**Hand-over note after the visit to a joinery and metal workshop**

The customer needs an enclosed rotary screw air compressor that delivers dry air from a single machine. His old one stands in a shed, and its pipes freeze. Other workshops have asked for the same, so plan on 400 a year at a middle price. Running cost matters to them as much as the purchase.

**Air.** At least 2.2 m³/min at 7.5 bar, and up to 11 bar at lower flow for one press. Demand swings between a third and full flow many times an hour, ten hours a day. No water may drop out in pipes at 10 °C.

**Place.** Indoors, dusty, 5 to 40 °C. The floor space is 2.1 x 1.15 m, and the height is 1.3 m under a shelf with a duct opening. Everything that sticks out counts, handles included. Hot air has to leave upward into the duct. The walkways along both long sides are 0.7 m wide and have to stay passable during service. People work nearby, so we promised 75 dB(A) at 1 m.

**Moving it.** His fork truck has forks of 125 x 45 mm, set 900 to 1,000 mm apart between centres. It may lift 700 kg.

**Connections, all existing.**
- Air main: G1 pipe thread
- Supply: 400 V three-phase, fused at 50 A, with the site's own isolator
- Condensate: 10 mm plastic hose

**Service.** One person changes filters and oil without lifting gear. No cover that he takes off for this may weigh over 20 kg, and covers must not open without a key or tool.

**Rules.** EN 1012-1 for compressor safety, and the pressure equipment rules for anything that holds pressure.

## Design

## What the air demand asks of the drive

Allowing 17% for leakage, 2.2 m³/min needs 2.65 m³/min swept. I choose 0.76 litres a turn at 4,000 rpm: 0.76 x 4,000 x 0.83 = 2.5 m³/min.

Ideal adiabatic compression of 0.76 litres a turn takes 36 Nm at 7.5 bar and 44 Nm at 11 bar. With a fifth added for losses, that is 43 and 53 Nm. At 4,000 rpm, 43 Nm is 18 kW, so the motor is 18.5 kW, wound for 55 Nm up to 3,200 rpm. At 11 bar the machine runs slower, which the brief allows. These sums leave out the pressure lost between airend and main: 1 bar would take 53 Nm to 55, and the 18 kW at 7.5 bar to 19, above the motor's 18.5, so the loss must be worked out before the motor is ordered.

The other load cases are 14 bar in the tank, where the safety valve lifts, fork transport, and 40 °C air.

| Choice | Taken | Rejected, and why |
|---|---|---|
| Flow control | Inverter, speed follows line pressure | Fixed speed with unloading: idling still takes roughly a quarter of full power, many times an hour |
| Motor | Built in, its rotor on the male rotor's shaft | Flanged standard motor: about 500 mm of motor and 130 of coupling housing add some 270 mm, which takes 1,874 mm to 2,140, over the limit |
| Oil separator | Spin-on cartridge above the tank | Element inside the tank: a heavy bolted lid to lift at each change |
| Service covers | Lift-off panels | Hinged doors: a 578 mm door leaves about 120 mm of a 0.7 m walkway |

## Three bays in 1,800 mm

The cabinet is 1,800 x 800 x 1,175 mm. Two cross walls divide it.

- **Left, 570 mm:** dryer and line filters below, inverter and switch box above. No pipe joint lies over the box.
- **Middle, 692 mm:** motor below, blower above it, cooler under the roof opening.
- **Right, 488 mm:** airend and separator tank.

Air enters at the left end and leaves through the roof, as the duct wants. A baffle makes the blower draw part of its air through a shroud round the motor's fins. If all 22.5 kW of input becomes heat and the blower moves an estimated 0.65 m³/s, the air warms by 22.5 / (0.65 x 1.2) = 29 K.

A washable dust mat stands behind the intake slots, since the workshop's dust would otherwise settle in the cooler and between the motor's fins. Lying on the slots, it would pass air only through their 0.12 m², at 5 m/s. Its frame holds it 8 mm off them, so that its whole 0.27 m² works, at 0.65 / 0.27 = 2.4 m/s. It peels off its hook tape once the intake panel is off. If dust took a quarter of the flow, the air would warm by 38 K.

## The airend and its clearances

Five male lobes drive six female ones. The male rotor is 99.8 mm across, the female 88.8, and both are 175 long. The male's tips run at π x 0.0998 x 4,000 / 60 = 21 m/s, moderate for an oil-flooded pair.

Tips and discharge ends clear by 0.1 mm. Taper roller bearings at the discharge end therefore fix the rotors endways, and the cylindrical rollers at the inlet leave them free to grow. What tolerances, bearing play and heat leave of the tip gap must be added up before release. The three joints between motor adapter, inlet housing, rotor housing and discharge housing each have one round dowel and one diamond dowel, so scatter in the hole distance rarely binds them.

The motor's rotor is keyed on a 32 mm shaft. At 55 Nm the key carries 3.4 kN on 70 x 3 mm, or 16 MPa. A third bearing beyond the motor floats endways.

Motor, airend and tank form one unit on three rubber mounts.

## Getting the oil out again

The mixture enters the upright tank along its wall and circles a baffle tube. The cartridge then catches the mist. The shell is 220 mm across with a 4 mm wall: 1.4 x 106 / 4 = 37 MPa at 14 bar. The conical heads and the openings carry more, and are still to be calculated.

The cartridge must rise 48 mm to clear its standpipe. Its top then stands at 1,154 mm, and the roof foam begins at 1,160. It comes off, but with only 6 mm to spare.

The two pipes from airend to tank meet in a flexible coupling, which takes up welding errors.

## Cabinet, forks and panels

Two fork pockets lie 930 mm apart. Each is 200 wide with 54 mm of usable height, so it takes the forks from 900 to 1,000 mm spacing, with 2.5 mm to spare on the outside at the widest. A third channel of the same kind stiffens the base beside the motor's mount.

Seven panels stand on pins and are held by two key-turned latches each. The three round the controls and electrics are screwed.

With both latches open, the heaviest panel pulls outward at its top with about 2 N on a floor that leans 1°. Unheld, its 16 kg would fall on whoever turns the second latch. Each of the five tall panels therefore has a knob at its top, screwed through the skin into a magnet that holds the panel to the rail with 20 N until it is pulled. The knob stands out 25 mm, against the stop button's 39.

Pins and latches touch the panels only through paint or plastic, so each of the seven has an earth strap. One end is screwed to the base on a spot masked from the coating, the other plugs onto a tab on the panel, whose blade is masked too. The strap's 150 mm let the panel come off its pins before the plug is pulled.

Cut edges within reach are rounded to 0.5 mm before coating. Left square, they would cut the hands that lift a panel by its flanges. This takes a second pass through the deburring machine.

## Materials and processes at 400 a year

No sheet part passes a few thousand a year, so none pays for press tools. Laser and press brake suit the folded ones; the inlet cone and the tank's heads are spun.

| Pieces | Material | Process | What it asks of the shape |
|---|---|---|---|
| Base, channels, airend and motor supports | Steel S235, 3 to 8 mm | Laser, deburring, edge rounding, brake, weld, powder coat | Holes clear of bends |
| Panels, columns, roof | Steel DC01, 2 and 2.5 mm | Laser, deburring, edge rounding, brake, weld, powder coat | Flanges long enough for the die |
| Walls, baffle, shroud, switch box | Galvanised DX51D, 2 and 2.5 mm | Laser, then brake or rolling | No coating needed |
| Airend castings, motor end flange | Cast iron | Sand-cast, milled, bored | 1.5° draft, machining stock |
| Rotors, shaft extension | Steel C45 | Turned; lobes milled; journals ground | Lobe roots open to a 5 mm ball cutter |
| Tank and pipes | Steel S235 | Rolled, spun, bent, welded | Knuckle radii, torch access |
| Manifold, standpipe | Aluminium 6061-T6 | Milled; turned | Straight passages |

**Bought:** stator and motor rotor, inverter, bearings, seals, cooler, dryer, blower wheel and motor, filters, dust mat, valves, hoses, latches, knobs, magnets, earth tabs and electrics.

## Order of assembly

1. Weld and coat the base, tank, pipes, roof and panels.
2. Build the airend, then the motor onto its shaft.
3. Add supports, tank, pipes and manifold, and set the unit on its mounts.
4. Erect the columns, baffle, walls, blower and cooler.
5. Fit the switch box, posts, dryer, filters and hoses.
6. Close with guards, controls, inverter, roof and panels, plugging in the earth straps.
7. Fill with oil and test.

## Check against the brief

| Target | Verdict |
|---|---|
| 2.2 m³/min at 7.5 bar | To be tested; 2.5 calculated |
| 11 bar at lower flow | To be tested; needs 53 of 55 Nm, plus the pressure losses |
| Swinging demand | To be tested; speed follows pressure |
| No water at 10 °C | To be tested; refrigerant dryer for 3 m³/min. Such ratings usually hold for 35 °C air in a 25 °C room, so its size must be checked for 40 °C |
| 2.1 x 1.15 x 1.3 m | Met: 1,874 x 1,007 x 1,175 mm with drain spout, stop button and open valve handle |
| Hot air upward | Open: it leaves through the roof, but a collar across the 125 mm to the shelf isn't in the model yet. The customer must give the duct's size and place |
| 0.7 m walkways | Met: panels tip out 3 to 5°, at most 1,074 x sin 3° = 56 mm, and lift off |
| 75 dB(A) | To be tested |
| Dust, 5 to 40 °C | To be tested: a mat filters the cooling air at 2.4 m/s. What a dusty mat takes from the blower's flow must be measured, and running at 5 and 40 °C tested |
| Forks; 700 kg | Met for mass, at 620 kg, and for fit, with 2.5 mm to spare at 1,000 mm spacing; the base's strength in the lift is to be tested |
| G1, 10 mm hose | Met: G1 ball valve, 10 mm push-in union |
| 400 V, 50 A | Met if the supply has a neutral, which the 230 V dryer needs and the customer has yet to confirm: 22.5 kW at a power factor of 0.9 is 36 A |
| Filters and oil changed by one person | To be tested; the separator cartridge has 6 mm to spare |
| Covers under 20 kg, key or tool | Met: the end panel is heaviest at about 16 kg with its lining, latches and knob |
| EN 1012-1, pressure rules | To be tested and assessed, the earth straps' resistance included |
| Middle price, running cost | Not costed; full flow takes 22.5 / 2.5 = 9 kW per m³/min |

**Weak spots**
- The motor's support has the thinnest margin: an estimated 219 MPa under a 0.8 g transport jolt, against a yield of 235. That is too little on an estimate: it needs a thicker plate or ribs, a new sum and a test.
- The motor winding may reach about 150 °C at 55 Nm. Class H allows 180.
- The airend breathes air from inside the cabinet. Warm air costs some delivery: 29 K above 20 °C leaves 2.5 x 293 / 322 = 2.3 m³/min, so its warming must be measured.
- The rotor flanks are milled, not ground, and keep fine ridges. Each pair is run in with oil.

design.py (build123d, millimetres) builds the pieces and their assembly, and ends with product, the parts list, where each made piece names the folder of its shop programs. Its other words: bodies: what moves as one, the first standing still; joins: how the copies of a body hold; joints: a tree, each at 0 in the pose drawn; holds_by: the pair that keeps a setting, or hand, or load; couples: gears, screws, belts and cables; cables: drawn only; order: each copy with the way it comes from, and how far; show: about six seconds of the product at work; yearly: how many are made in a year; spec: the ratings, loads, sizes and flows of such a product; tolerances: datums, sizes and fits that matter, by piece. Part 1 of 4:

FILE: design.py
"""Enclosed oil-injected screw compressor: 18.5 kW at variable speed, with dryer."""
from cmath import phase, rect
from math import atan2, cos, degrees, hypot, pi, radians, sin
from build123d import *

# Enclosure
L, W, H = 1800, 800, 1175
SKIN_T, FRAME_T, BASE_T, PLATE_T, FOAM_T = 2, 2.5, 3, 6, 12  # gauges; cut edges within reach are rounded to 0.5, which isn't drawn
BASE_H, BASE_LIP, ROOF_LIP, DEPTH, GAP = 75, 40, 20, 25, 3
ARCH_W, ARCH_H, DRAIN_Y, DRAIN_Z = 340, 25, 48, 52
FORK_X, FORK_W, FORK_H, COVER_W, COVER_H, COVER_SCREW, COVER_Z = 465, 200, 57, 250, 59, 113, 32
COLUMN_X, RIB, WING, WING_HOLE = (-278, 360), 54, 40, 49
FOOT, FOOT_HOLE = 35, 21  # feet of columns and posts
POST, POST_HOLE, POST_FOOT = 60, 22, (24, 46)
OUTLET_X, OUTLET_W, COOLER_SEAM = (-238, 387), 586, 108
LOW_Z, SPLIT_Z, TOP_Z = BASE_H + GAP, 622, H - ROOF_LIP - GAP
SIDE_X, SIDE_Y = L / 2 - DEPTH, W / 2 - DEPTH
WALL_X = (COLUMN_X[0] - RIB / 2, COLUMN_X[1] + RIB / 2)
LEFT_X, LEFT_W = (WALL_X[0] - SIDE_X) / 2, SIDE_X + WALL_X[0] - 2 * GAP
MID_X, MID_W = sum(COLUMN_X) / 2, COLUMN_X[1] - COLUMN_X[0] - RIB - 2 * GAP
RIGHT_X, RIGHT_W = (WALL_X[1] + SIDE_X) / 2, SIDE_X - WALL_X[1] - 2 * GAP
LATCH_DROP, LATCH_LEFT, LATCH_MID, LATCH_RIGHT, LATCH_END = 50, 190, 172, 130, 268
KEYPAD, KEYPAD_Z, DISPLAY, DISPLAY_Z, STOP_Z = (80, 128), 1028, (75, 34), 928, 888
PIN_IN, PIN_END = 17, 100  # locator pins, from a panel's face and sides
UPPER_W, PANEL_LIP, PANEL_Z, GLAND = 740, 28, (200, 720, 970), (-120, 1000)  # screwed panels
SLOTS, SLOT, SLOT_PITCH, SLOT_Z = (5, 23), (110, 10), (130, 18), 315  # intake slots, too narrow for a finger
MAT, KNOB_DROP = (670, 430, 22), 17  # the framed dust mat behind them; the knobs of the tall panels
STRAP_AT, TAB_AT = (80, 46, BASE_H), (120, 5, LOW_Z + SKIN_T)  # a lift-off panel's earth strap is screwed to the base, clear of its lip, and plugs onto the panel's tab
STRAP = [(80, 53, BASE_H + 2.2), (80, 83, 82), (100, 103, 83), (120, 83, 84), (120, 25, LOW_Z + SKIN_T + 4.4)]
CLEAR, CLINCH = 7, 8.7  # holes for the enclosure's M6 screws and their clinch nuts

# Frame and cooling
INNER_Y, BAY = SIDE_Y - FRAME_T, WALL_X[1] - WALL_X[0] - 2 * FRAME_T
RAIL_H, RAIL_LIP, RAIL_HOLE, RAIL_END = 52.5, 27.5, 18, 7
ROOF_RAIL_Z = H - FRAME_T - RAIL_H
MID_RAIL_Z = ROOF_RAIL_Z - (TOP_Z - SPLIT_Z)
DECK_Z, COOLER_Z, SKIRT, SKIRT_HOLE, DECK_HOLE = 600, 1080, 35, 19, 150
GUARD_H, GUARD_Z, GUARD_HOLE, GUARD_X = 440, (330, 822), 190, (COLUMN_X[1] - COLUMN_X[0]) / 2 - WING_HOLE
CONTROLS_Z, LIP_HOLE = (680, COOLER_Z - SKIRT_HOLE), POST_HOLE - GAP
COOLER_W, COOLER_H, HEADER, COOLER_HOLE = 600, 91, 70, (240, 318)
CONE_R, THROAT_R, CONE_H, CONE_PCD = 180, 105, 50, 334
WHEEL_R, WHEEL_H, WHEEL_Z, BLADES, BLADE_R, BLADE_ARC, BLADE_SET = 160, 80, DECK_Z + CONE_H - 6, 7, 200, 24, 62
HUB_D, HUB_L, HUB_KEY, FAN_SHAFT, FAN_Z, FAN_H = 45, 41, (6, 12.3), 19, WHEEL_Z + WHEEL_H + 36, 80
FAN_FEET = [(x, FAN_Z + z) for x in (-62.5, 62.5) for z in (50, 150)]  # IEC 80 B3
BEAM_H, BEAM_D, BEAM_Z = 170, 40, FAN_Z + 100
BEAM_HOLES = [(FAN_H + 23, BEAM_Z + z) for z in (-50, 50)]
INVERTER, INVERTER_HOLES = (-220, 835), [(y, z) for y in (-100, 100) for z in (-220, 220)]
BOX, BOX_Z, BOX_LID = (170, 390, 115), 865, 20  # the switch box, between the inverter and the blower beam's screws
BOX_GLANDS = [(32, (x, 38)) for x in (-42, 42)] + [(20, (x, 78)) for x in (-50, 0, 50)]  # supply, inverter, dryer, blower, run contact
LID_HOLES = [(x, k * (BOX[1] / 2 - 18)) for x in (-55, 55) for k in (-1, 1)]
MODULES, MODULE_EAR = [(0, 950), (-35, 800), (35, 800)], 60  # power block, blower starter, fuse holder
BOX_EARTH, EARTH, PANEL_EARTH, WALL_GROMMET, BASE_GROMMET = (0, 715), (170, 880), (100, PIN_IN), (150, 680), (780, 20)
DRYER, DRYER_SIZE, DRYER_PORT, DRYER_OUT = (LEFT_X, 70), (340, 360, 380), 420, -20
OUTLET_RAIL_Z, OUTLET_T, OUTLET_D, OUTLET_COLLAR, OUTLET_ENDS = (MID_RAIL_Z + RAIL_HOLE, CONTROLS_Z[0]), 4, 45, 52, (-22, 35)
AIR_Z = sum(OUTLET_RAIL_Z) / 2
DRYER_HOLES = [(x, y) for x in (-130, 130) for y in (-197, 197)]
LINE_FILTER, LINE_FILTER_HOLE = (-SIDE_X + 2 * FRAME_T + 50, 0, MID_RAIL_Z + RAIL_HOLE), 50

# Airend and motor. Their z runs along the male rotor, x toward the female, y up.
AIREND_AT = (470, -110, 335)
CENTRES, LOBES, FLUTES, ROTOR_L, WRAP, CREST, NOSE = 77, 5, 6, 175, 300, 14.9, 2.5  # 0.76 litres a turn
NOSE_AXES, NOSE_ENDS, LOBE_GAP = (2.75, 4), (-105, 70), 0.1  # the steep trailing flank seals to 4 mm from the bores' cusp; the round leading flank drives
PITCH_R = (CENTRES * LOBES / (LOBES + FLUTES), CENTRES * FLUTES / (LOBES + FLUTES))
TIP_GAP, INLET_GAP, OUTLET_GAP = 0.1, 0.2, 0.1
BORES = (2 * (PITCH_R[0] + CREST + TIP_GAP), 2 * (PITCH_R[1] + NOSE - LOBE_GAP + TIP_GAP))
AXES, MIDDLE = [(0, 0), (CENTRES, 0)], CENTRES / 2
BODY_R, LUG_R, PAD_W, PAD_Y, BOSS_X, BOSS_W, DRAFT, STOCK = 68, 15, 110, 90, 77, 42, 1.5, 3
CAST_PAD, CAST_BOSS, SMALL_PAD = PAD_Y + STOCK + 1, BOSS_X + STOCK + 1, BODY_R + 10
BOLT_HOLE, BOLT_THREAD, PAD_THREAD, PORT_THREAD = 13.5, 30, 23, 17
BOLTS = [(x, y) for x in (-46, CENTRES + 46) for y in (-46, 46)]
DOWELS, DOWEL_D, DOWEL_L, DOWEL_DEEP = [(-59, 0), (CENTRES + 59, 0)], 8, 20, 11
DIAMOND, DIAMOND_SHANK, DIAMOND_LANDS = (2.5, 5), DOWEL_D + 0.01, DOWEL_D - 0.02  # the second dowel: half diagonals of its relieved end; its shank is m6, its lands f6
COLLAR_D, COLLAR_H, COLLAR_ROOM, COLLAR_DEEP = 10, 2, 10.5, 2.5  # it is pressed home to its collar, which the next casting shuts in
BORED_POSITION, REAMED_POSITION = 0.03, 0.04  # tolerances of the bores, seats and dowel holes that set the rotors' gaps
ROLLER, TAPER, BALL, SEAL, BACK_SEAL = (40, 68, 15), (30, 62, 34.5), (30, 62, 16), (38, 62, 7), (38, 52, 7)  # bore, outside, width
HOUSING_L, INLET_L, OUTLET_L, LID_L, ADAPTER_L, STATOR_L, SHIELD_L = ROTOR_L + INLET_GAP + OUTLET_GAP, 43, 80, 25, 38, 280, 46
INLET_NECK, OUTLET_NECK, NECK_GAP, TAIL, RELIEF = 46, 38, 0.4, 12, 8
LID_DEEP, SEAL_BORE, RECESS, LEAD_IN = TAIL + 2, 46, 3, 1
BACK_SEAL_Z, WEEP_Z, WEEP_D = 7, 20, 11  # what passes the shaft seal runs out below, before the second seal and the motor
SHIM, WAVE = 0.5, 2.5  # shims are chosen to set the discharge gap and to clamp the thrust bearings
FEED_PAD, FEED_Y, FEED_Z, FEED_D, FEED_SLOT = SMALL_PAD - 2, 24, 14, 6, (48, 10)  # oil to the roller bearings and the shaft seal
WINDOW, WINDOW_D, SUCTION_R, SUCTION_W, SUCTION_DEEP, SUCTION_ARCS = (MIDDLE, 46), 44, 39, 18, 20, [(50, 205), (130, -170)]
INLET_Z, INLET_D, INLET_DEEP, INLET_BOLT, INJECT_Z, INJECT_D = 55, 60, 65, 80, 109, 5
PORT, PORT_Z, PORT_DEEP, PORT_W, HORN_W, HORN_DEEP = (45, -34), 40, 60, 14, 6, 12  # discharge port: volume ratio 5.1
PORT_SLOTS, HORNS = [((33, -24.5), PORT), ((52, -26), PORT)], [((33.5, -12), (27, -24)), ((50.5, -15.5), (59, -25))]  # the tongue between them covers the mesh
OIL_W, OIL_DEEP, OIL_IN, WEIR_Y, RETURN, RETURN_D = 10, 8, (MIDDLE, 16), -13, (-12, -57), 8  # the thrust bearings' oil overflows to the suction
LID_GROOVES = [((0, y), (CENTRES, y)) for y in (OIL_IN[1], WEIR_Y)] + [((MIDDLE, WEIR_Y), (MIDDLE, -40)), ((MIDDLE, -40), RETURN)]
RETURN_GROOVE, ROLLER_DRAINS, DRAIN_D = [(RETURN, (-10, -38))], [(-7.5, -27.5), (CENTRES + 22, -18)], 6
FEET = [(x, z) for x in (MIDDLE - 35, MIDDLE + 35) for z in (22, 64)]
ADAPTER_D, FRAME_D, FIN_D, SPIGOT_D, SPIGOT_H, TIE_R, TIE_LUG, TIE_THREAD = 290, 210, 260, 200, 4, 115, 13, 27
STATOR_Z = -INLET_L - ADAPTER_L
SHAFT_D, SHOULDER_Z, SPACER_L, SPRING_L, CAGE_L, SLEEVE_D, KEY, KEY_Z = 32, STATOR_Z - 13, 22, 12, 186, 48, (10, 8, 80), -205
CAGE_Z, SPIGOT_L, PILOT_D, PILOT_L = SHOULDER_Z - SPACER_L - SPRING_L - CAGE_L, 11, 22, 9
SHAFT_END, SHAFT_THREAD, SLEEVE_L, KEY_DEEP = CAGE_Z + SPIGOT_L, 41, 52, 5
SHIELD_Z, SHIELD_HOLES = STATOR_Z - STATOR_L - SHIELD_L, [(-50, -70), (50, -70)]
BALL_Z = CAGE_Z - SLEEVE_L - BALL[2]
BALL_DEEP, SHIELD_DEEP = SHIELD_Z + SHIELD_L - BALL_Z - INLET_GAP + WAVE, SHIELD_L - 8
SHROUD_D, SHROUD_Z, SHROUD_L, SHROUD_HOLE, SHROUD_ANGLES = FIN_D + 0.2, SHIELD_Z + 4, 247, 80, (30, 150, 270)
BAFFLE_X, BAFFLE_Z, BAFFLE_GAP, BAFFLE_GROMMETS = AIREND_AT[0] + SHIELD_Z + 12, 500, 6, [(-290, 160), (-290, 450)]
MOUNT_H, SUPPORT_Y, SUPPORT_W, SUPPORT_FOOT = 30, (-235, 330), 100, 80
MOTOR_PLATE_T, MOTOR_BEND_R, MOTOR_VENT = 8, 12, (50, 40)  # the motor's support
MOUNTS = [(AIREND_AT[0] + SUPPORT_W + 42, -195), (AIREND_AT[0] + SUPPORT_W + 42, 290), (AIREND_AT[0] + SHIELD_Z + 45, AIREND_AT[1])]
SUPPORT_Z = (BASE_H + MOUNT_H, AIREND_AT[2] - PAD_Y)

# Separator tank and manifold
G1, G34, G18, SPIN_ON = 33.249, 26.441, 9.728, 32  # ISO 228 pipe threads; M32 x 1.5 of the cartridges
TANK, TANK_R, TANK_T, SHELL_Z, SHELL_H, HEAD_H = (690, 200), 110, 4, 225, 405, 70  # 17 litres, 14 bar
SWIRL_D, SWIRL_LOW, SWIRL_R, SWIRL_HOLE = 108, 515, 85, 28  # the mixture enters along the wall and circles a baffle, under which the air turns up
TUBE_D, TUBE_T, TUBE_R, TUBE_Z, SEAT, COUPLING_Z, COUPLING_GAP = 38, 2, 76, 560, 0.25, 300, 5
FLANGE_D, FLANGE_T, FLANGE_BOLT, FLANGE_SOCKET, RING, RING_DEEP = 96, 14, 54, 8, (45, 3), 2.3
SOCKET_D, SOCKET_L, SOCKET_THREAD, SOCKET_OUT, TANK_PAD_OUT, TANK_PAD_T = 44, 35, 18, 28, 53, 18
SOCKET_R, SWIRL_Z = TANK_R + SOCKET_OUT, SWIRL_R - TANK_R - TANK_PAD_OUT
TANK_PAD_L, TANK_PAD_BORE = 23 - SWIRL_Z, (30, 17 - SWIRL_Z)
SOCKETS = [(180, 295), (0, 400), (40, 430), (135, 590), (-15, TUBE_Z)]  # oil outlet, sight glass, fill, safety valve, switch
BRACKET_W, BRACKET_H, BRACKET_HOLE, BRACKET_HOLES = 140, 110, 12, [(AIREND_AT[0] + x, TANK[1] + y) for x in (22, 64) for y in (-30, 30)]
MANIFOLD_Z, MANIFOLD_W, MANIFOLD_Y, MANIFOLD_H, CROSS_Z = 760, 120, (-180, 100), 86, 42
SEPARATOR_Y, OIL_FILTER_Y, FEED_R, WELL, VALVE_L = 35, -120, 35, 58, 60
STANDPIPE_D, STANDPIPE_BORE, GALLERY, STANDPIPE_OUT = 22, 19, 23, 48  # clean air leaves by the standpipe; the separated oil runs down round it into the gallery
TAPPINGS = [(SEPARATOR_Y - 8, CROSS_Z), (SEPARATOR_Y + 8, MANIFOLD_H - GALLERY + 3), (OIL_FILTER_Y - 8, 50), (OIL_FILTER_Y + 8, 30),
            (SEPARATOR_Y - FEED_R, CROSS_Z)]  # blowdown, scavenge, two bearing feeds, tank pressure
TAPPING_D, TAPPING_DEEP, TAPPING_THREAD, NIPPLE_THREAD, WELLS = 5, 55, 9, 18, [(0, SEPARATOR_Y), (0, OIL_FILTER_Y)]
RISERS = [(22, (0, SEPARATOR_Y - FEED_R), MANIFOLD_H + 1), (15, (-FEED_R, OIL_FILTER_Y), WELL)]  # wet air and oil rise to their cartridges
SIDE_PORTS = [((-MANIFOLD_W / 2, SEPARATOR_Y), (-1, 0, 0), G1, 22, MANIFOLD_W / 2), ((-MANIFOLD_W / 2, OIL_FILTER_Y), (-1, 0, 0), G34, 18, MANIFOLD_W / 2 - FEED_R),
              ((0, MANIFOLD_Y[0]), (0, -1, 0), G34, 18, OIL_FILTER_Y - MANIFOLD_Y[0])]  # place, way, thread, passage, depth
NECK_Z = (SHELL_Z + SHELL_H + HEAD_H - 7, MANIFOLD_Z - FLANGE_T + FLANGE_SOCKET)
PORT_AT = Vector(AIREND_AT[0] + HOUSING_L + PORT_Z, AIREND_AT[1] + MIDDLE, SUPPORT_Z[1])
TO_TANK = Vector(TANK[0] - PORT_AT.X - 2 * TUBE_R, TANK[1] - PORT_AT.Y)
TUBE_DROP, TUBE_RUN = 60, TO_TANK.length - TANK_R - TANK_PAD_OUT - TUBE_R
PAD_ANGLE = degrees(atan2(-TO_TANK.Y, -TO_TANK.X))
PORT_X, OIL_PORTS, THERMAL_H = OUTLET_X[1] + 38, (10, TANK[1] + OIL_FILTER_Y), 60
AIR_PORT, AIR_OUT = TANK[1] + SEPARATOR_Y, (OUTLET_X[0] - HEADER, 260, COOLER_Z + COOLER_H / 2)

PITCH = {6: 1, 8: 1.25, 10: 1.5, 12: 1.75, 16: 2, SPIN_ON: 1.5, G1: 2.309, G34: 1.814, G18: 0.907}
CORE = {8: 6.8, 10: 8.5, 12: 10.2, 16: 14, SPIN_ON: 30.5, G1: 31, G34: 24.75, G18: 8.8}
UP, DOWN = (Align.CENTER, Align.CENTER, Align.MIN), (Align.CENTER, Align.CENTER, Align.MAX)
CUT, FLIP, OUT = Mode.SUBTRACT, Rot(180, 0, 0), Rot(90, 0, 0)


def square(side):
    return [(x, y) for x in (-side / 2, side / 2) for y in (-side / 2, side / 2)]


def polar(r, count, start=45):
    return [(r * cos(radians(start + 360 * k / count)), r * sin(radians(start + 360 * k / count))) for k in range(count)]


def face(origin, normal):
    return Plane(origin, z_dir=normal).location


def holes(plane, d, points=((0, 0),), depth=None):
    """Holes from a plane into the piece; through everything if no depth is given."""
    with Locations(plane), Locations(*points):
        Cylinder(d / 2, depth or 2 * L, align=DOWN if depth else Align.CENTER, mode=CUT)


def tapped(plane, d, points, depth):
    holes(plane, d, points, depth)
    holes(plane, CORE[d], points, depth + 3 * PITCH[d])


def seat(plane, d, points, depth):
    """A bore with a lead-in, for a bearing or a seal."""
    holes(plane, d, points, depth)
    with Locations(plane), Locations(*points):
        Cone(d / 2, d / 2 + LEAD_IN, LEAD_IN, align=DOWN, mode=CUT)


def grooves(plane, lines, width, depth):
    for a, b in lines:
        with BuildSketch(plane, mode=Mode.PRIVATE) as groove:
            SlotCenterPoint((Vector(a) + b) / 2, b, width)
        add(extrude(groove.sketch, -depth, mode=Mode.PRIVATE), mode=CUT)


def block(x, y, z, mode=Mode.ADD):
    with Locations((x[0], y[0], z[0])):
        Box(x[1] - x[0], y[1] - y[0], z[1] - z[0], align=Align.MIN, mode=mode)


def rod(d, start, end, mode=Mode.ADD):
    with Locations((0, 0, start)):
        Cylinder(d / 2, end - start, align=UP, mode=mode)


def hexagon(flats, start, end):
    with BuildSketch(Plane.XY.offset(start)) as section:
        RegularPolygon(flats / 2, 6, major_radius=False)
    return extrude(section.sketch, end - start, mode=Mode.PRIVATE)


def ring(bore, outside, width):
    with BuildPart() as part:
        rod(outside, 0, width)
        holes(Plane.XY, bore)
    return part.part


def turned(*outline):
    """Revolves an outline of (diameter, z) about z."""
    with BuildPart() as part:
        with BuildSketch(Plane.XZ):
            Polygon(*[(d / 2, z) for d, z in outline], align=None)
        revolve(axis=Axis.Z)
    return part.part


def bent(t, *corners, radii=None):
    """Section of a folded sheet, whose metal lies left of the corners; the inside radius is t."""
    line = [Vector(p) for p in corners]
    start = line[0]
    with BuildSketch() as section:
        with BuildLine():
            for a, b, c, r in zip(line, line[1:], line[2:], radii or [t] * len(line)):
                come, go = (b - a).normalized(), (c - b).normalized()
                setback = (r + t * (come.cross(go).Z > 0)) * (go - come).length / (go + come).length
                Line(start, b - come * setback)
                start = b + go * setback
                TangentArc(b - come * setback, start, tangent=come)
            Line(start, line[-1])
            offset(amount=t, side=Side.LEFT)
        make_face()
    return section.sketch


def folded(plane, start, end, t, *corners, radii=None):
    return extrude(plane.offset(start) * bent(t, *corners, radii=radii), end - start, dir=plane.z_dir, mode=Mode.PRIVATE)


def pan(t, length, width, depth, lip=0):
    """A sheet under z = 0 with four flanges folded down, corner to corner; the two along x may have a lip."""
    with BuildPart() as sheet:
        for plane, across, along, back in ((Plane.XZ, length, width, 0), (Plane.YZ, width, length, lip)):
            side = [(across / 2 - back, -depth)] * bool(back) + [(across / 2, -depth), (across / 2, 0)]
            add(folded(plane, 2 * t - along / 2, along / 2 - 2 * t, t, *side, *[(-x, z) for x, z in side[::-1]]))
            with Locations(plane), GridLocations(across - t, 0, 2, 1), Locations((0, -2 * t)):
                Box(t, depth - (4 if back else 2) * t, along - 2 * t - 0.4, align=(Align.CENTER, Align.MAX, Align.CENTER))
    return sheet.part


# Each side of the enclosure has x across it, y inward from its skin and z up from the floor.
def front(x=0):
    return Pos(x, -W / 2)


def rear(x=0):
    return Pos(x, W / 2) * Rot(0, 0, 180)


def pins(width):
    return [(PIN_END - width / 2, PIN_IN), (width / 2 - PIN_END, PIN_IN)]


RIGHT, LEFT = Pos(L / 2, 0) * Rot(0, 0, 90), Pos(-L / 2, 0) * Rot(0, 0, -90)
COLUMNS = [side(x) for side in (front, rear) for x in COLUMN_X]
POSTS = [Pos(x * SIDE_X, y * SIDE_Y) * Rot(0, 0, 90 * k) for k, (x, y) in enumerate(((-1, -1), (1, -1), (1, 1), (-1, 1)))]
DOORS = {"Access panel-1": (front(LEFT_X), LEFT_W, SPLIT_Z, LATCH_LEFT), "Centre panel-1": (front(MID_X), MID_W, TOP_Z, LATCH_MID),
         "Service panel-1": (front(RIGHT_X), RIGHT_W, TOP_Z, LATCH_RIGHT), "End panel-1": (RIGHT, W, TOP_Z, LATCH_END),
         "Service panel-2": (rear(RIGHT_X), RIGHT_W, TOP_Z, LATCH_RIGHT), "Centre panel-2": (rear(MID_X), MID_W, TOP_Z, LATCH_MID),
         "Intake panel-1": (LEFT, W, SPLIT_Z, LATCH_END)}  # place, width, top, latches
PINS = [side * Pos(*p, BASE_H) for side, width, *_ in DOORS.values() for p in pins(width)]
STRAP_LUGS = [side * Pos(*STRAP_AT) for side, *_ in DOORS.values()]

FOOT_SCREWS = [c * Pos(x, DEPTH + FOOT_HOLE, BASE_H + FRAME_T) for c in COLUMNS for x in (-WING_HOLE, WING_HOLE)]
POST_SCREWS = [p * Pos(x, FOOT_HOLE, BASE_H + FRAME_T) for p in POSTS for x in POST_FOOT]
DRYER_SCREWS = [Pos(*DRYER) * Pos(*p, BASE_H + 3) for p in DRYER_HOLES]
BAFFLE_SCREWS = [Pos(BAFFLE_X + FOOT_HOLE, y, BASE_H + SKIN_T) for y in (-300, 60, 280)]
BAFFLE_HOLES = [(k * DECK_HOLE, BAFFLE_Z - SKIRT_HOLE) for k in (-1, 1)]
INVERTER_SCREWS = [(INVERTER[0] + y, INVERTER[1] + z) for y, z in INVERTER_HOLES]
MODULE_SCREWS = [(y, z + k * MODULE_EAR) for y, z in MODULES for k in (-1, 1)]

def make_base():
    with BuildPart() as base:
        with Locations((0, 0, BASE_H)):
            add(pan(BASE_T, L, W, BASE_H, BASE_LIP))
        arch_r = ARCH_W ** 2 / 8 / ARCH_H + ARCH_H / 2
        holes(Plane.YZ, 2 * arch_r, [(0, ARCH_H - arch_r)])
        with Locations(*[side(x) for side in (front, rear) for x in (-FORK_X, FORK_X)]):
            block((-FORK_W / 2, FORK_W / 2), (0, 2 * BASE_T), (0, FORK_H), CUT)
        holes(Plane.XZ, CLINCH, [(x + k * COVER_SCREW, COVER_Z) for x in (-FORK_X, FORK_X) for k in (-1, 1)])
        holes(Plane.YZ.offset(L / 2), 14.5, [(-DRAIN_Y, DRAIN_Z), (DRAIN_Y, DRAIN_Z)], BASE_T)
        for d, places in ((6.2, PINS), (CLINCH, FOOT_SCREWS + POST_SCREWS + DRYER_SCREWS + BAFFLE_SCREWS + STRAP_LUGS), (11, [Pos(*p) for p in MOUNTS]), (30, [Pos(*BASE_GROMMET)])):
            holes(Plane.XY.offset(BASE_H), d, [(p.position.X, p.position.Y) for p in places], BASE_T)
    return base.part


def make_fork_channel():  # two guide the forks, and a third stiffens the base under the motor
    x, y, z = FORK_W / 2 + BASE_T, W / 2 - BASE_LIP, BASE_H - BASE_T
    with BuildPart() as channel:
        add(folded(Plane.XZ, 0.5 - y, y - 0.5, BASE_T, (-x, z), (-x, 0), (x, 0), (x, z)))
    return channel.part


def make_fork_cover():
    with BuildPart() as cover:
        with BuildSketch():
            RectangleRounded(COVER_W, COVER_H, 2)
        extrude(amount=SKIN_T)
        holes(Plane.XY, CLEAR, [(-COVER_SCREW, 0), (COVER_SCREW, 0)])
    return cover.part


PIN = [(6, -BASE_T), (6, 0), (22, 0), (22, GAP), (8, GAP), (8, GAP + 10), (4, GAP + 14)]


def make_locator_pin():  # its collar carries a panel
    return turned((0, PIN[0][1]), *PIN, (0, PIN[-1][1]))


def make_column():
    rib, edge, low = RIB / 2, RIB / 2 + WING, BASE_H + 2 * FRAME_T
    with BuildPart() as column:
        add(folded(Plane.XY, low, TOP_Z, FRAME_T, (-edge, DEPTH), (-rib, DEPTH), (-rib, 0), (rib, 0), (rib, DEPTH), (edge, DEPTH)))
        for x in ((-edge, -rib - 7), (rib + 7, edge)):
            add(folded(Plane.YZ, *x, FRAME_T, (DEPTH, low + 5), (DEPTH, BASE_H), (DEPTH + FOOT, BASE_H)))
        heights = [z + k * GUARD_HOLE for z in GUARD_Z for k in (-1, 1)] + [DECK_Z - SKIRT_HOLE, MID_RAIL_Z + RAIL_HOLE, *CONTROLS_Z, ROOF_RAIL_Z + RAIL_HOLE]
        for d, zs in ((CLEAR, heights), (CLINCH, PANEL_Z[::2])):
            holes(Plane.XZ, d, [(x, z) for x in (-WING_HOLE, WING_HOLE) for z in zs])
        holes(Plane.XY, CLEAR, [(x, DEPTH + FOOT_HOLE) for x in (-WING_HOLE, WING_HOLE)])
    return column.part


def make_corner_post():
    low = BASE_H + 2 * FRAME_T
    with BuildPart() as post:
        add(folded(Plane.XY, low, TOP_Z, FRAME_T, (0, POST), (0, 0), (POST, 0)))
        add(folded(Plane.YZ, 12, POST, FRAME_T, (0, low + 5), (0, BASE_H), (FOOT, BASE_H)))
        for plane in (Plane.XZ, Plane.YZ):
            holes(plane, CLEAR, [(POST_HOLE, z) for z in (MID_RAIL_Z + RAIL_HOLE, *CONTROLS_Z, ROOF_RAIL_Z + RAIL_HOLE)])
            holes(plane, CLINCH, [(POST_HOLE, z) for z in PANEL_Z])
        holes(Plane.XY, CLEAR, [(x, FOOT_HOLE) for x in POST_FOOT])
    return post.part


def rail(half, nuts, clear=()):
    """The angle that the latches catch behind"""
    y = DEPTH + FRAME_T
    with BuildPart() as angle:
        add(folded(Plane.YZ, 30 - half, half - 30, FRAME_T, (y + RAIL_LIP, RAIL_H), (y, RAIL_H), (y, 0)))
        block((-half, half), (y, y + FRAME_T), (0, RAIL_H - 2 * FRAME_T))
        for d, xs in ((CLINCH, nuts), (CLEAR, clear)):
            for x in xs:
                holes(Plane.XZ, d, [(-x, RAIL_HOLE), (x, RAIL_HOLE)])
    return angle.part


ROOF_SCREW_X, LIP_X = (COLUMN_X[1] + WING_HOLE, SIDE_X - POST_HOLE), LEFT_W / 2 - LIP_HOLE


def make_long_rail():
    return rail(SIDE_X - RAIL_END, ROOF_SCREW_X)


def make_end_rail():
    return rail(SIDE_Y - RAIL_END, [SIDE_Y - POST_HOLE], [LINE_FILTER_HOLE])


def make_front_rail():
    return rail(LEFT_W / 2 + GAP - RAIL_END, [LIP_X])


def make_outlet_rail():  # takes the loads of the site's air pipe
    y, z, x = DEPTH + FRAME_T, 62, LEFT_W / 2 + GAP - RAIL_END
    with BuildPart() as channel:
        add(folded(Plane.YZ, 35 - x, x - 35, OUTLET_T, (y + 28, z), (y, z), (y, -z), (y + 28, -z)))
        block((-x, x), (y, y + OUTLET_T), (2 * OUTLET_T - z, z - 2 * OUTLET_T))
        holes(Plane.XZ, CLINCH, [(k * LIP_X, at - AIR_Z) for k in (-1, 1) for at in OUTLET_RAIL_Z])
        holes(Plane.XZ, OUTLET_D + SEAT)
    return channel.part


def make_outlet_socket():  # G1 at both ends
    with BuildPart() as socket:
        rod(OUTLET_D, *OUTLET_ENDS)
        rod(OUTLET_COLLAR, OUTLET_ENDS[0], 0)
        holes(Plane.XY, CORE[G1])
        for end in (Pos(0, 0, OUTLET_ENDS[0]) * FLIP, Pos(0, 0, OUTLET_ENDS[1])):
            holes(end, G1, depth=SOCKET_THREAD)
    return socket.part


def make_roof():
    with BuildPart() as roof:
        add(pan(FRAME_T, L, W, ROOF_LIP))
        block(OUTLET_X, (-OUTLET_W / 2, OUTLET_W / 2), (-FRAME_T, 0), CUT)
    return roof.part


def panel(width, top, latch):
    """A lift-off panel: it stands on two pins and is held by two latches."""
    with BuildPart() as sheet:
        with Locations(Pos(0, 0, (LOW_Z + top) / 2) * OUT):
            add(pan(SKIN_T, width, top - LOW_Z, DEPTH))
        holes(Plane.XY.offset(LOW_Z + SKIN_T), 9, pins(width), SKIN_T)
        if top == TOP_Z:
            holes(Plane.XZ, CLEAR, [(0, top - KNOB_DROP)])  # knob
        with BuildSketch(Plane.XZ), Locations((-latch, top - LATCH_DROP), (latch, top - LATCH_DROP)):
            Circle(22.5 / 2)  # standard cut-out of a quarter-turn latch
            Rectangle(20.2, 23, mode=Mode.INTERSECT)
        extrude(amount=-SKIN_T, mode=CUT)
    return sheet.part


def make_access_panel():
    return panel(LEFT_W, SPLIT_Z, LATCH_LEFT)


def make_centre_panel():
    return panel(MID_W, TOP_Z, LATCH_MID)


def make_service_panel():
    return panel(RIGHT_W, TOP_Z, LATCH_RIGHT)


def make_end_panel():
    return panel(W, TOP_Z, LATCH_END)


def make_intake_panel():
    with BuildPart() as sheet:
        add(panel(W, SPLIT_Z, LATCH_END))
        with BuildSketch(Plane.XZ), Locations((0, SLOT_Z)), GridLocations(*SLOT_PITCH, *SLOTS):
            SlotOverall(*SLOT)
        extrude(amount=-SKIN_T, mode=CUT)
    return sheet.part


def fixed_panel(width, low, x=0, heights=()):
    """Its sides have lips, which are screwed to the frame; a socket reaches the screws through the skin."""
    with BuildPart() as sheet:
        with Locations(Pos(0, 0, (low + TOP_Z) / 2) * OUT * Rot(0, 0, 90)):
            add(pan(SKIN_T, TOP_Z - low, width, DEPTH, PANEL_LIP))
        for z in heights:
            holes(Plane.XZ, CLEAR, [(-x, z), (x, z)])
            holes(Plane.XZ, 16, [(-x, z), (x, z)], SKIN_T)
    return sheet.part


def make_upper_panel():  # stops short of the corners, and comes off for the electrics
    with BuildPart() as sheet:
        add(fixed_panel(UPPER_W, SPLIT_Z + GAP, SIDE_Y - POST_HOLE, PANEL_Z[1:]))
        block((-W, W), (DEPTH - 2 * SKIN_T, DEPTH), (ROOF_RAIL_Z, TOP_Z - SKIN_T), CUT)  # clears the roof's screws
    return sheet.part


def make_entry_panel():  # supply cable and air outlet
    with BuildPart() as sheet:
        add(fixed_panel(LEFT_W, LOW_Z, LIP_X, PANEL_Z[::2]))
        holes(Plane.XZ, 32.5, [GLAND])
        holes(Plane.XZ, OUTLET_D + 5, [(0, AIR_Z)])
        with Locations(*[(k * (LIP_X - 2), DEPTH, z) for k in (-1, 1) for z in OUTLET_RAIL_Z]):
            Box(21, 2 * SKIN_T, 18, mode=CUT)  # clears the outlet rail's screws
    return sheet.part


def make_controls_panel():
    with BuildPart() as sheet:
        add(fixed_panel(LEFT_W, SPLIT_Z + GAP))
        for (w, h), z in ((KEYPAD, KEYPAD_Z), (DISPLAY, DISPLAY_Z)):
            block((2.5 - w / 2, w / 2 - 2.5), (0, SKIN_T), (z + 2.5 - h / 2, z + h / 2 - 2.5), CUT)
        holes(Plane.XZ, 22.3, [(0, STOP_Z)])  # IEC 60947 22 mm button
        holes(Plane.XZ.offset(SKIN_T - DEPTH), CLINCH, [(x, z) for x in (-LIP_X, LIP_X) for z in CONTROLS_Z], SKIN_T)  # M6 clinch nuts
        holes(Plane.XY.offset(TOP_Z), CLINCH, [PANEL_EARTH], SKIN_T)  # earth terminal
    return sheet.part


FOAMS = {"Access foam": (LEFT_W - 30, SPLIT_Z - LOW_Z - 120), "Centre foam": (MID_W - 30, TOP_Z - LOW_Z - 120),
         "Service foam": (RIGHT_W - 30, TOP_Z - LOW_Z - 120), "End foam": (W - 80, TOP_Z - LOW_Z - 120), "Roof foam": (360, 660)}


def make_foam(name):  # acoustic lining
    with BuildPart() as pad:
        with BuildSketch():
            RectangleRounded(*FOAMS[name], 5)
        extrude(amount=FOAM_T)
    return pad.part


def wall():
    """Its flanges close the backs of two columns"""
    with BuildPart() as sheet:
        add(folded(Plane.XY, BASE_H + 15, COOLER_Z, FRAME_T, (RIB + WING, INNER_Y), (0, INNER_Y), (0, -INNER_Y), (RIB + WING, -INNER_Y)))
        block((0, FRAME_T), (12 - INNER_Y, INNER_Y - 12), (BASE_H, BASE_H + 15))
        holes(Plane.XZ, CLINCH, [(RIB / 2 + WING_HOLE, z + k * GUARD_HOLE) for z in GUARD_Z for k in (-1, 1)])
        holes(Plane.XZ, CLEAR, [(RIB / 2 + WING_HOLE, z - SKIRT_HOLE) for z in (DECK_Z, COOLER_Z)])
        holes(Plane.YZ, CLEAR, [(y, DECK_Z - SKIRT_HOLE) for y in (-DECK_HOLE, DECK_HOLE)])
    return sheet.part


def make_drive_wall():
    with BuildPart() as sheet:
        add(wall())
        with BuildSketch(Plane.YZ), Locations((0, (BASE_H + BAFFLE_Z) / 2)):
            RectangleRounded(560, 335, 20)  # cooling air passes under the motor baffle
        extrude(amount=FRAME_T, mode=CUT)
        holes(Plane.YZ, CLEAR, BEAM_HOLES + BAFFLE_HOLES)
        holes(Plane.YZ, CLINCH, INVERTER_SCREWS + MODULE_SCREWS + [BOX_EARTH, EARTH])
        holes(Plane.YZ, 30, [WALL_GROMMET])
    return sheet.part


def make_divider_wall():
    with BuildPart() as sheet:
        add(wall())
        with BuildSketch(Plane.YZ), Locations((-AIREND_AT[1], AIREND_AT[2] / 2)):
            SlotCenterToCenter(AIREND_AT[2], 300, rotation=90)  # the motor slides out through it, once the mounts' screws are out
        extrude(amount=FRAME_T, mode=CUT)
        holes(Plane.YZ, CLEAR, [(-y, z) for y, z in BEAM_HOLES])
    return sheet.part


def make_motor_baffle():  # the blower draws its air through this, and so through the motor's shroud
    x, y = WALL_X[0] + FRAME_T, SIDE_Y - GAP
    with BuildPart() as baffle:
        add(folded(Plane.XZ, -y, y, SKIN_T, (x + SKIN_T, BAFFLE_Z - SKIRT), (x + SKIN_T, BAFFLE_Z - SKIN_T), (BAFFLE_X, BAFFLE_Z - SKIN_T), (BAFFLE_X, BASE_H), (BAFFLE_X + FOOT, BASE_H)))
        for side in ((-W, 12 - y), (y - 12, W)):
            block((x, x + 100), side, (0, H), CUT)  # clears the drive wall's nuts
            block((BAFFLE_X, L), side, (0, BASE_H + 45), CUT)  # and the guard's flange
        holes(Plane.YZ.offset(BAFFLE_X + SKIN_T), SHROUD_D + 2 * (SKIN_T + BAFFLE_GAP), [AIREND_AT[1:]], SKIN_T)
        with Locations((0, AIREND_AT[1])):
            block((BAFFLE_X, L), (-70 - BAFFLE_GAP, 70 + BAFFLE_GAP), (0, AIREND_AT[2]), CUT)  # the motor's support
        holes(Plane.YZ.offset(BAFFLE_X + SKIN_T), 30, BAFFLE_GROMMETS, SKIN_T)
        holes(Plane.YZ.offset(x + SKIN_T), CLINCH, BAFFLE_HOLES, SKIN_T)
        holes(Plane.XY, CLEAR, [(p.position.X, p.position.Y) for p in BAFFLE_SCREWS])
    return baffle.part


SHROUD_SCREWS = [Rot(0, 0, angle) * Pos(SHROUD_D / 2 + SKIN_T, 0, SHROUD_HOLE) * Rot(0, 90, 0) for angle in SHROUD_ANGLES]


def make_motor_shroud():  # keeps the air between the fins, at about 13 m/s
    with BuildPart() as shroud:
        add(ring(SHROUD_D, SHROUD_D + 2 * SKIN_T, SHROUD_L))
        for place in SHROUD_SCREWS:
            holes(place, CLEAR, depth=2 * SKIN_T)
    return shroud.part


def make_switch_box():  # its corners are sealed, and all cables enter from below
    with BuildPart() as box:
        with Locations(FLIP):
            add(pan(SKIN_T, *BOX, PANEL_LIP))
        holes(Plane.XY.offset(SKIN_T), CLEAR, [(-y, z - BOX_Z) for y, z in MODULE_SCREWS + [BOX_EARTH]], SKIN_T)
        holes(Plane.XY.offset(BOX[2]), CLINCH, LID_HOLES, SKIN_T)
        for d, at in BOX_GLANDS:
            holes(Plane.XZ.offset(BOX[1] / 2), d + 0.5, [at], SKIN_T)
    return box.part


def make_switch_lid():
    with BuildPart() as lid:
        add(pan(SKIN_T, BOX[0] + 4 * SKIN_T, BOX[1] + 4 * SKIN_T, BOX_LID))
        holes(Plane.XY, CLEAR, LID_HOLES)
    return lid.part


def make_cone_deck():
    with BuildPart() as deck:
        add(pan(FRAME_T, BAY, 2 * (INNER_Y - FRAME_T), SKIRT))
        holes(Plane.XY, 2 * THROAT_R + 70)
        holes(Plane.XY, CLINCH, polar(CONE_PCD / 2, 6, 0))
        for plane, x in ((Plane.XZ, GUARD_X), (Plane.YZ, DECK_HOLE)):
            holes(plane, CLINCH, [(-x, -SKIRT_HOLE), (x, -SKIRT_HOLE)])
    return deck.part


def make_cooler_support():
    y = DEPTH + 2 * FRAME_T
    with BuildPart() as angle:
        add(folded(Plane.YZ, 3 - BAY / 2, BAY / 2 - 3, FRAME_T, ((W - OUTLET_W) / 2, 0), (y, 0), (y, -SKIRT)))
        holes(Plane.XZ, CLINCH, [(-GUARD_X, -SKIRT_HOLE), (GUARD_X, -SKIRT_HOLE)])
        holes(Plane.XY, CLINCH, [(k * COOLER_HOLE[0], W / 2 - COOLER_HOLE[1]) for k in (-1, 1)])
    return angle.part


def make_blower_guard():
    y, z, x = DEPTH - SKIN_T, GUARD_H / 2, GUARD_X + 15
    with BuildPart() as guard:
        add(folded(Plane.YZ, 40 - x, x - 40, SKIN_T, (y + 15, z), (y, z), (y, -z), (y + 15, -z)))
        block((-x, x), (y, DEPTH), (2 * SKIN_T - z, z - 2 * SKIN_T))
        holes(Plane.XZ, CLEAR, [(i * GUARD_X, k * GUARD_HOLE) for i in (-1, 1) for k in (-1, 1)])
    return guard.part


def make_motor_guard():
    with BuildPart() as guard:
        add(make_blower_guard())
        with BuildSketch(Plane.XZ.offset(-DEPTH)), GridLocations(*SLOT_PITCH, 3, 19):
            SlotOverall(*SLOT)
        extrude(amount=SKIN_T, mode=CUT)
    return guard.part


def make_blower_beam():
    with BuildPart() as beam:
        with Locations(Pos(0, FAN_H, BEAM_Z) * OUT):
            add(pan(FRAME_T, BAY, BEAM_H, BEAM_D))
        holes(Plane.XZ, 9, FAN_FEET)
        holes(Plane.YZ, CLINCH, BEAM_HOLES)
    return beam.part


CONE_LINE, CONE_RADII = [(THROAT_R - 8, CONE_H), (THROAT_R, CONE_H), (THROAT_R + 10, SKIN_T), (CONE_R, SKIN_T)], [4, 25]


def make_inlet_cone():
    with BuildPart() as cone:
        with BuildSketch(Plane.XZ):
            add(bent(SKIN_T, *CONE_LINE[::-1], radii=CONE_RADII[::-1]))
        revolve(axis=Axis.Z)
        holes(Plane.XY, CLEAR, polar(CONE_PCD / 2, 6, 0))
    return cone.part


def mate(point, normal, own, other):
    """The point of the other rotor that meets this one, and its normal: they touch when the normal runs through the pitch point."""
    along = (point / normal).real
    turn = phase(point + normal * ((along ** 2 - abs(point) ** 2 + own ** 2) ** 0.5 - along))
    back = rect(1, -turn * own / other)
    return (CENTRES - point * rect(1, -turn)) * back, normal * rect(1, -turn) * back


def flank(end, steps):
    """One flank of each rotor, as two curves of (x + yj, normal). The female's elliptic nose sweeps out the male's foot, and the male's crest arc the female's groove."""
    (male, female), (high, wide) = PITCH_R, NOSE_AXES
    shares = [sin(pi / 2 * k / steps) for k in range(steps + 1)]
    nose = [(complex(female + NOSE - high + high * cos(t), wide * sin(t)), rect(1, atan2(high * sin(t), wide * cos(t)))) for t in [radians(end * s) for s in shares]]
    foot = [mate(*p, female, male) for p in nose]
    (point, normal), tip = foot[-1], male + CREST
    radius = (tip ** 2 - abs(point) ** 2) / 2 / (tip - (point / normal).real)
    centre = point - radius * normal
    crest = [(centre + radius * n, n) for n in [normal * rect(1, phase(centre / normal) * (1 - s)) for s in shares[::-1]]]
    groove = [mate(*p, male, female) for p in crest]
    return [[[((p - gap * n) * turn, n * turn) for p, n in curve] for curve in curves] for curves, gap, turn in (
        ((foot, crest), 0, rect(1, -phase(centre))), ((nose, groove), LOBE_GAP, rect(1, phase(centre) * male / female)))]


def profile(k, steps=24):
    """One pitch of the male (0) or female (1) rotor, anticlockwise: four flank curves and a land."""
    first, second = [flank(end, steps)[k] for end in NOSE_ENDS[::-1 if k else 1]]
    curves = first + [curve[::-1] for curve in second[::-1]]
    (start, _), (point, normal) = curves[0][0], curves[-1][-1]
    land = 2 * pi / (LOBES, FLUTES)[k] - phase(point / start)
    return curves + [[(point * turn, normal * turn) for turn in [rect(1, land * n / steps) for n in range(steps + 1)]]]


def lobed(k):  # the flanks are finish-milled and run in with oil, where a rotor shop would grind them
    count, curves = (LOBES, FLUTES)[k], profile(k)
    with BuildSketch() as section:
        with BuildLine():
            for turn in [rect(1, 2 * pi * n / count) for n in range(count)]:
                for curve in curves:
                    Spline(*[((p * turn).real, (p * turn).imag) for p, _ in curve])
        make_face()
    return Solid.extrude_linear_with_rotation(section.face(), (0, 0, 0), (0, 0, ROTOR_L), WRAPS[k])


# Shafts: (diameter, z) from the rotor's body outward.
WRAPS = (-WRAP, WRAP * LOBES / FLUTES)

INLET_SEAT, OUTLET_SEAT = ROLLER[2] - INLET_L - INLET_GAP, ROTOR_L + OUTLET_GAP + OUTLET_L - TAPER[2] - 2 * SHIM
NUT_Z, CENTRE_DEEP, FIT, BALL_FIT = OUTLET_SEAT + SHIM + TAPER[2], 5, 0.017, 0.011  # bearing seats are m5, the ball bearing's k5

INLET_END = [(INLET_NECK, 0), (INLET_NECK, INLET_SEAT), (ROLLER[0] + FIT, INLET_SEAT)]
MALE_END = INLET_END + [(ROLLER[0] + FIT, -INLET_L), (SEAL[0], -INLET_L - 2), (SEAL[0], SHOULDER_Z + 4), (SEAL[0] - 3, SHOULDER_Z),  # the roller bearing passes clear over the seals' land
                        (SHAFT_D, SHOULDER_Z), (SHAFT_D, SHAFT_END + 1), (SHAFT_D - 2, SHAFT_END)]
FEMALE_END = INLET_END + [(ROLLER[0] + FIT, -INLET_L), (ROLLER[0] - 2, -INLET_L - 1)]
OUTLET_END = [(OUTLET_NECK, ROTOR_L), (OUTLET_NECK, OUTLET_SEAT), (TAPER[0] + FIT, OUTLET_SEAT), (TAPER[0] + FIT, NUT_Z - 2),
              (TAPER[0] - 2.5, NUT_Z - 2), (TAPER[0] - 2.5, NUT_Z + 1), (TAPER[0], NUT_Z + 1), (TAPER[0], NUT_Z + TAIL - 1.5), (TAPER[0] - 3, NUT_Z + TAIL)]  # M30 x 1.5


def rotor(k, inlet_end):
    with BuildPart() as part:
        add(lobed(k))
        add(turned((0, inlet_end[-1][1]), *inlet_end[::-1], (0, 0)))
        add(turned((0, ROTOR_L), *OUTLET_END, (1.155 * CENTRE_DEEP, NUT_Z + TAIL), (0, NUT_Z + TAIL - CENTRE_DEEP)))
    return part.part


def make_male_rotor():
    with BuildPart() as part:
        add(rotor(0, MALE_END))
        with BuildSketch(Plane.YZ.offset(SHAFT_D / 2)), Locations((0, KEY_Z)):
            SlotOverall(KEY[2], KEY[0], rotation=90)  # DIN 6885 keyway
        extrude(amount=-KEY_DEEP, mode=CUT)
        tapped(Pos(0, 0, SHAFT_END) * FLIP, 16, [(0, 0)], SHAFT_THREAD)
        holes(Pos(0, 0, SHAFT_END) * FLIP, PILOT_D, depth=PILOT_L)  # centres the extension
    return part.part


def make_female_rotor():
    return rotor(1, FEMALE_END)


def outline(pad=SMALL_PAD):
    """The section that the airend's castings share."""
    with BuildSketch() as section:
        with Locations((MIDDLE, 0)):
            SlotCenterToCenter(CENTRES, 2 * BODY_R)
            Rectangle(PAD_W, 2 * pad)
        Rectangle(CAST_BOSS, BOSS_W, align=(Align.MAX, Align.CENTER))
        with Locations(*BOLTS):
            Circle(LUG_R)
        fillet(section.vertices(), 4)
    return section.sketch


def casting(section, length, stock=0):
    """Drafted both ways from a parting at half its length."""
    with BuildPart() as body:
        extrude(section, length / 2 + stock)
        draft(body.faces().filter_by(Plane.XY, reverse=True), Plane.XY, DRAFT)
        mirror(about=Plane.XY)
    return Pos(0, 0, length / 2) * body.part


def disc(d):
    with BuildSketch() as section:
        Circle(d / 2)
    return section.sketch


TOP, BOTTOM = Plane((2 * MIDDLE, PAD_Y, 0), (-1, 0, 0), (0, 1, 0)), Plane.XZ.offset(PAD_Y)
INLET_BOLTS = [(MIDDLE + x, INLET_Z + z) for x, z in square(INLET_BOLT)]
PORT_BOLTS = [(MIDDLE + x, PORT_Z + z) for x, z in square(FLANGE_BOLT)]


def make_rotor_housing():
    with BuildPart() as housing:
        add(casting(outline(CAST_PAD), HOUSING_L))
        block((-BOSS_X, W), (-PAD_Y, PAD_Y), (0, HOUSING_L), Mode.INTERSECT)
        for axis, d in zip(AXES, BORES):
            holes(Plane.XY, d, [axis])
        holes(Plane.XY, RETURN_D, [RETURN])
        for end in (Plane((0, 0, 0), (1, 0, 0), (0, 0, -1)), Plane.XY.offset(HOUSING_L)):
            tapped(end, 12, BOLTS, BOLT_THREAD)
            holes(end, DOWEL_D, DOWELS, DOWEL_DEEP)
        holes(Plane.XY.offset(INLET_Z), WINDOW_D, [WINDOW], INLET_Z)
        holes(TOP, INLET_D, [(MIDDLE, INLET_Z)], INLET_DEEP)
        tapped(TOP, 12, INLET_BOLTS, PAD_THREAD)
        tapped(BOTTOM, 12, FEET, PAD_THREAD)
        boss = face((-BOSS_X, 0, INJECT_Z), (-1, 0, 0))
        tapped(boss, G34, [(0, 0)], PORT_THREAD)
        holes(boss, INJECT_D, depth=BOSS_X - PITCH_R[0])  # oil is injected into a closed groove
    return housing.part


def make_inlet_housing():
    with BuildPart() as housing:
        add(casting(outline(), INLET_L))
        seat(FLIP, ROLLER[1], AXES, ROLLER[2])
        holes(Plane.XY.offset(ROLLER[2] + 1), ROLLER[1] - RELIEF, AXES, 1)
        for d, points in ((INLET_NECK + NECK_GAP, AXES), (BOLT_HOLE, BOLTS), (DOWEL_D, DOWELS), (DRAIN_D, ROLLER_DRAINS)):
            holes(Plane.XY, d, points)
        holes(Plane.XY.offset(INLET_L), COLLAR_ROOM, DOWELS[1:], COLLAR_DEEP)
        with BuildSketch(Plane.XY.offset(INLET_L)):  # the grooves fill from this port
            for axis, arc in zip(AXES, SUCTION_ARCS):
                SlotArc(CenterArc(axis, SUCTION_R, *arc, mode=Mode.PRIVATE), SUCTION_W)
            with Locations(WINDOW):
                Circle(WINDOW_D / 2)
        extrude(amount=-SUCTION_DEEP, mode=CUT)
        grooves(Plane.XY.offset(INLET_L), RETURN_GROOVE, OIL_W, OIL_DEEP)
        block((-W, W), (-W, FEED_PAD), (0, INLET_L), Mode.INTERSECT)
        pad = face((MIDDLE, FEED_PAD, FEED_Z), (0, 1, 0))
        tapped(pad, G18, [(0, 0)], TAPPING_THREAD)
        holes(pad, TAPPING_D, depth=FEED_PAD - FEED_Y)
        holes(FLIP, FEED_D, [(MIDDLE, -FEED_Y)], FEED_Z + 4)
    return housing.part


def discharge_casting(stock=0):
    """A pocket thins its heaviest place."""
    pocket = Pos(MIDDLE, 52, OUTLET_L + STOCK) * casting(disc(38), 0, OUTLET_L / 2)
    return casting(outline(CAST_PAD), OUTLET_L, stock) - pocket.fillet(5, pocket.edges().sort_by(Axis.Z)[:1])


def make_discharge_housing():
    with BuildPart() as housing:
        add(discharge_casting())
        block((-W, W), (-PAD_Y, W), (0, OUTLET_L), Mode.INTERSECT)
        seat(Plane.XY.offset(OUTLET_L), TAPER[1], AXES, TAPER[2] + SHIM)
        holes(Plane.XY.offset(OUTLET_L), TAPER[1] - RELIEF, AXES, TAPER[2] + SHIM + 1)
        for d, points in ((OUTLET_NECK + NECK_GAP, AXES), (BOLT_HOLE, BOLTS), (DOWEL_D, DOWELS), (RETURN_D, [RETURN])):
            holes(Plane.XY, d, points)
        holes(FLIP, COLLAR_ROOM, DOWELS[1:], COLLAR_DEEP)
        grooves(Plane.XY.offset(PORT_Z), PORT_SLOTS, PORT_W, PORT_Z)
        grooves(Plane.XY.offset(HORN_DEEP), HORNS, HORN_W, HORN_DEEP)
        holes(BOTTOM, TUBE_D - 2 * TUBE_T, [(MIDDLE, PORT_Z)], PORT_DEEP)
        tapped(BOTTOM, 10, PORT_BOLTS, PAD_THREAD)
    return housing.part


def make_bearing_cover():
    with BuildPart() as cover:
        add(casting(outline(), LID_L))
        holes(Plane.XY.offset(LID_DEEP), TAPER[1] - RELIEF, AXES, LID_DEEP)
        grooves(Plane.XY.offset(OIL_DEEP), LID_GROOVES, OIL_W, OIL_DEEP)  # oil falls into both bearings, and stands at their lowest rollers
        holes(Plane.XY, BOLT_HOLE, BOLTS)
        holes(Plane.XY, G18, [OIL_IN])
    return cover.part


def make_motor_adapter():
    with BuildPart() as adapter:
        add(casting(disc(ADAPTER_D), ADAPTER_L))
        holes(Plane.XY.offset(SPIGOT_H), SPIGOT_D, depth=SPIGOT_H)
        top = Plane.XY.offset(ADAPTER_L)
        seat(top, SEAL[1], AXES[:1], SEAL[2] + RECESS)
        seat(top.offset(-SEAL[2] - RECESS), BACK_SEAL[1], AXES[:1], ADAPTER_L - SEAL[2] - RECESS - BACK_SEAL_Z)
        holes(Plane.XZ.offset(ADAPTER_D / 2), WEEP_D, [(0, WEEP_Z)], ADAPTER_D / 2)
        holes(top, ROLLER[1] - RELIEF, AXES[1:], RECESS)
        holes(top, COLLAR_ROOM, DOWELS[1:], COLLAR_DEEP)
        with BuildSketch(top), Locations((MIDDLE, FEED_Y)):
            SlotCenterToCenter(*FEED_SLOT)  # oil enters behind both roller bearings, and drains through them to the suction
        extrude(amount=-RECESS, mode=CUT)
        tapped(FLIP, 8, polar(TIE_R, 4), TIE_THREAD)
        for d, points in ((SEAL_BORE, AXES[:1]), (BOLT_HOLE, BOLTS), (DOWEL_D, DOWELS)):
            holes(Plane.XY, d, points)
    return adapter.part


def shield_outline():
    """No wider than the motor's frame, so that the air reaches the fins."""
    with BuildSketch() as section:
        Circle(FRAME_D / 2)
        with PolarLocations(TIE_R - TIE_LUG, 4, 45):
            SlotCenterToCenter(2 * TIE_LUG, 2 * TIE_LUG)
        fillet([v for v in section.vertices() if abs(hypot(v.X, v.Y) - FRAME_D / 2) < 0.01 and abs(v.Y) > TIE_LUG], 5)
    return section.sketch


def make_end_flange():
    top = Plane.XY.offset(SHIELD_L)
    with BuildPart() as flange:
        add(casting(shield_outline(), SHIELD_L))
        holes(top, SPIGOT_D, depth=SPIGOT_H)
        seat(top.offset(-SPIGOT_H), BALL[1], AXES[:1], BALL_DEEP - SPIGOT_H)  # the bearing floats against a wave washer
        holes(top, BALL[1] - RELIEF, depth=SHIELD_DEEP)  # shuts in the shaft's screw
        holes(Plane.XY, 9, polar(TIE_R, 4))
        tapped(FLIP, 10, [(x, -y) for x, y in SHIELD_HOLES], PAD_THREAD)
    return flange.part


def make_shaft_spacer():
    return ring(SHAFT_D + 0.1, SLEEVE_D, SPACER_L)
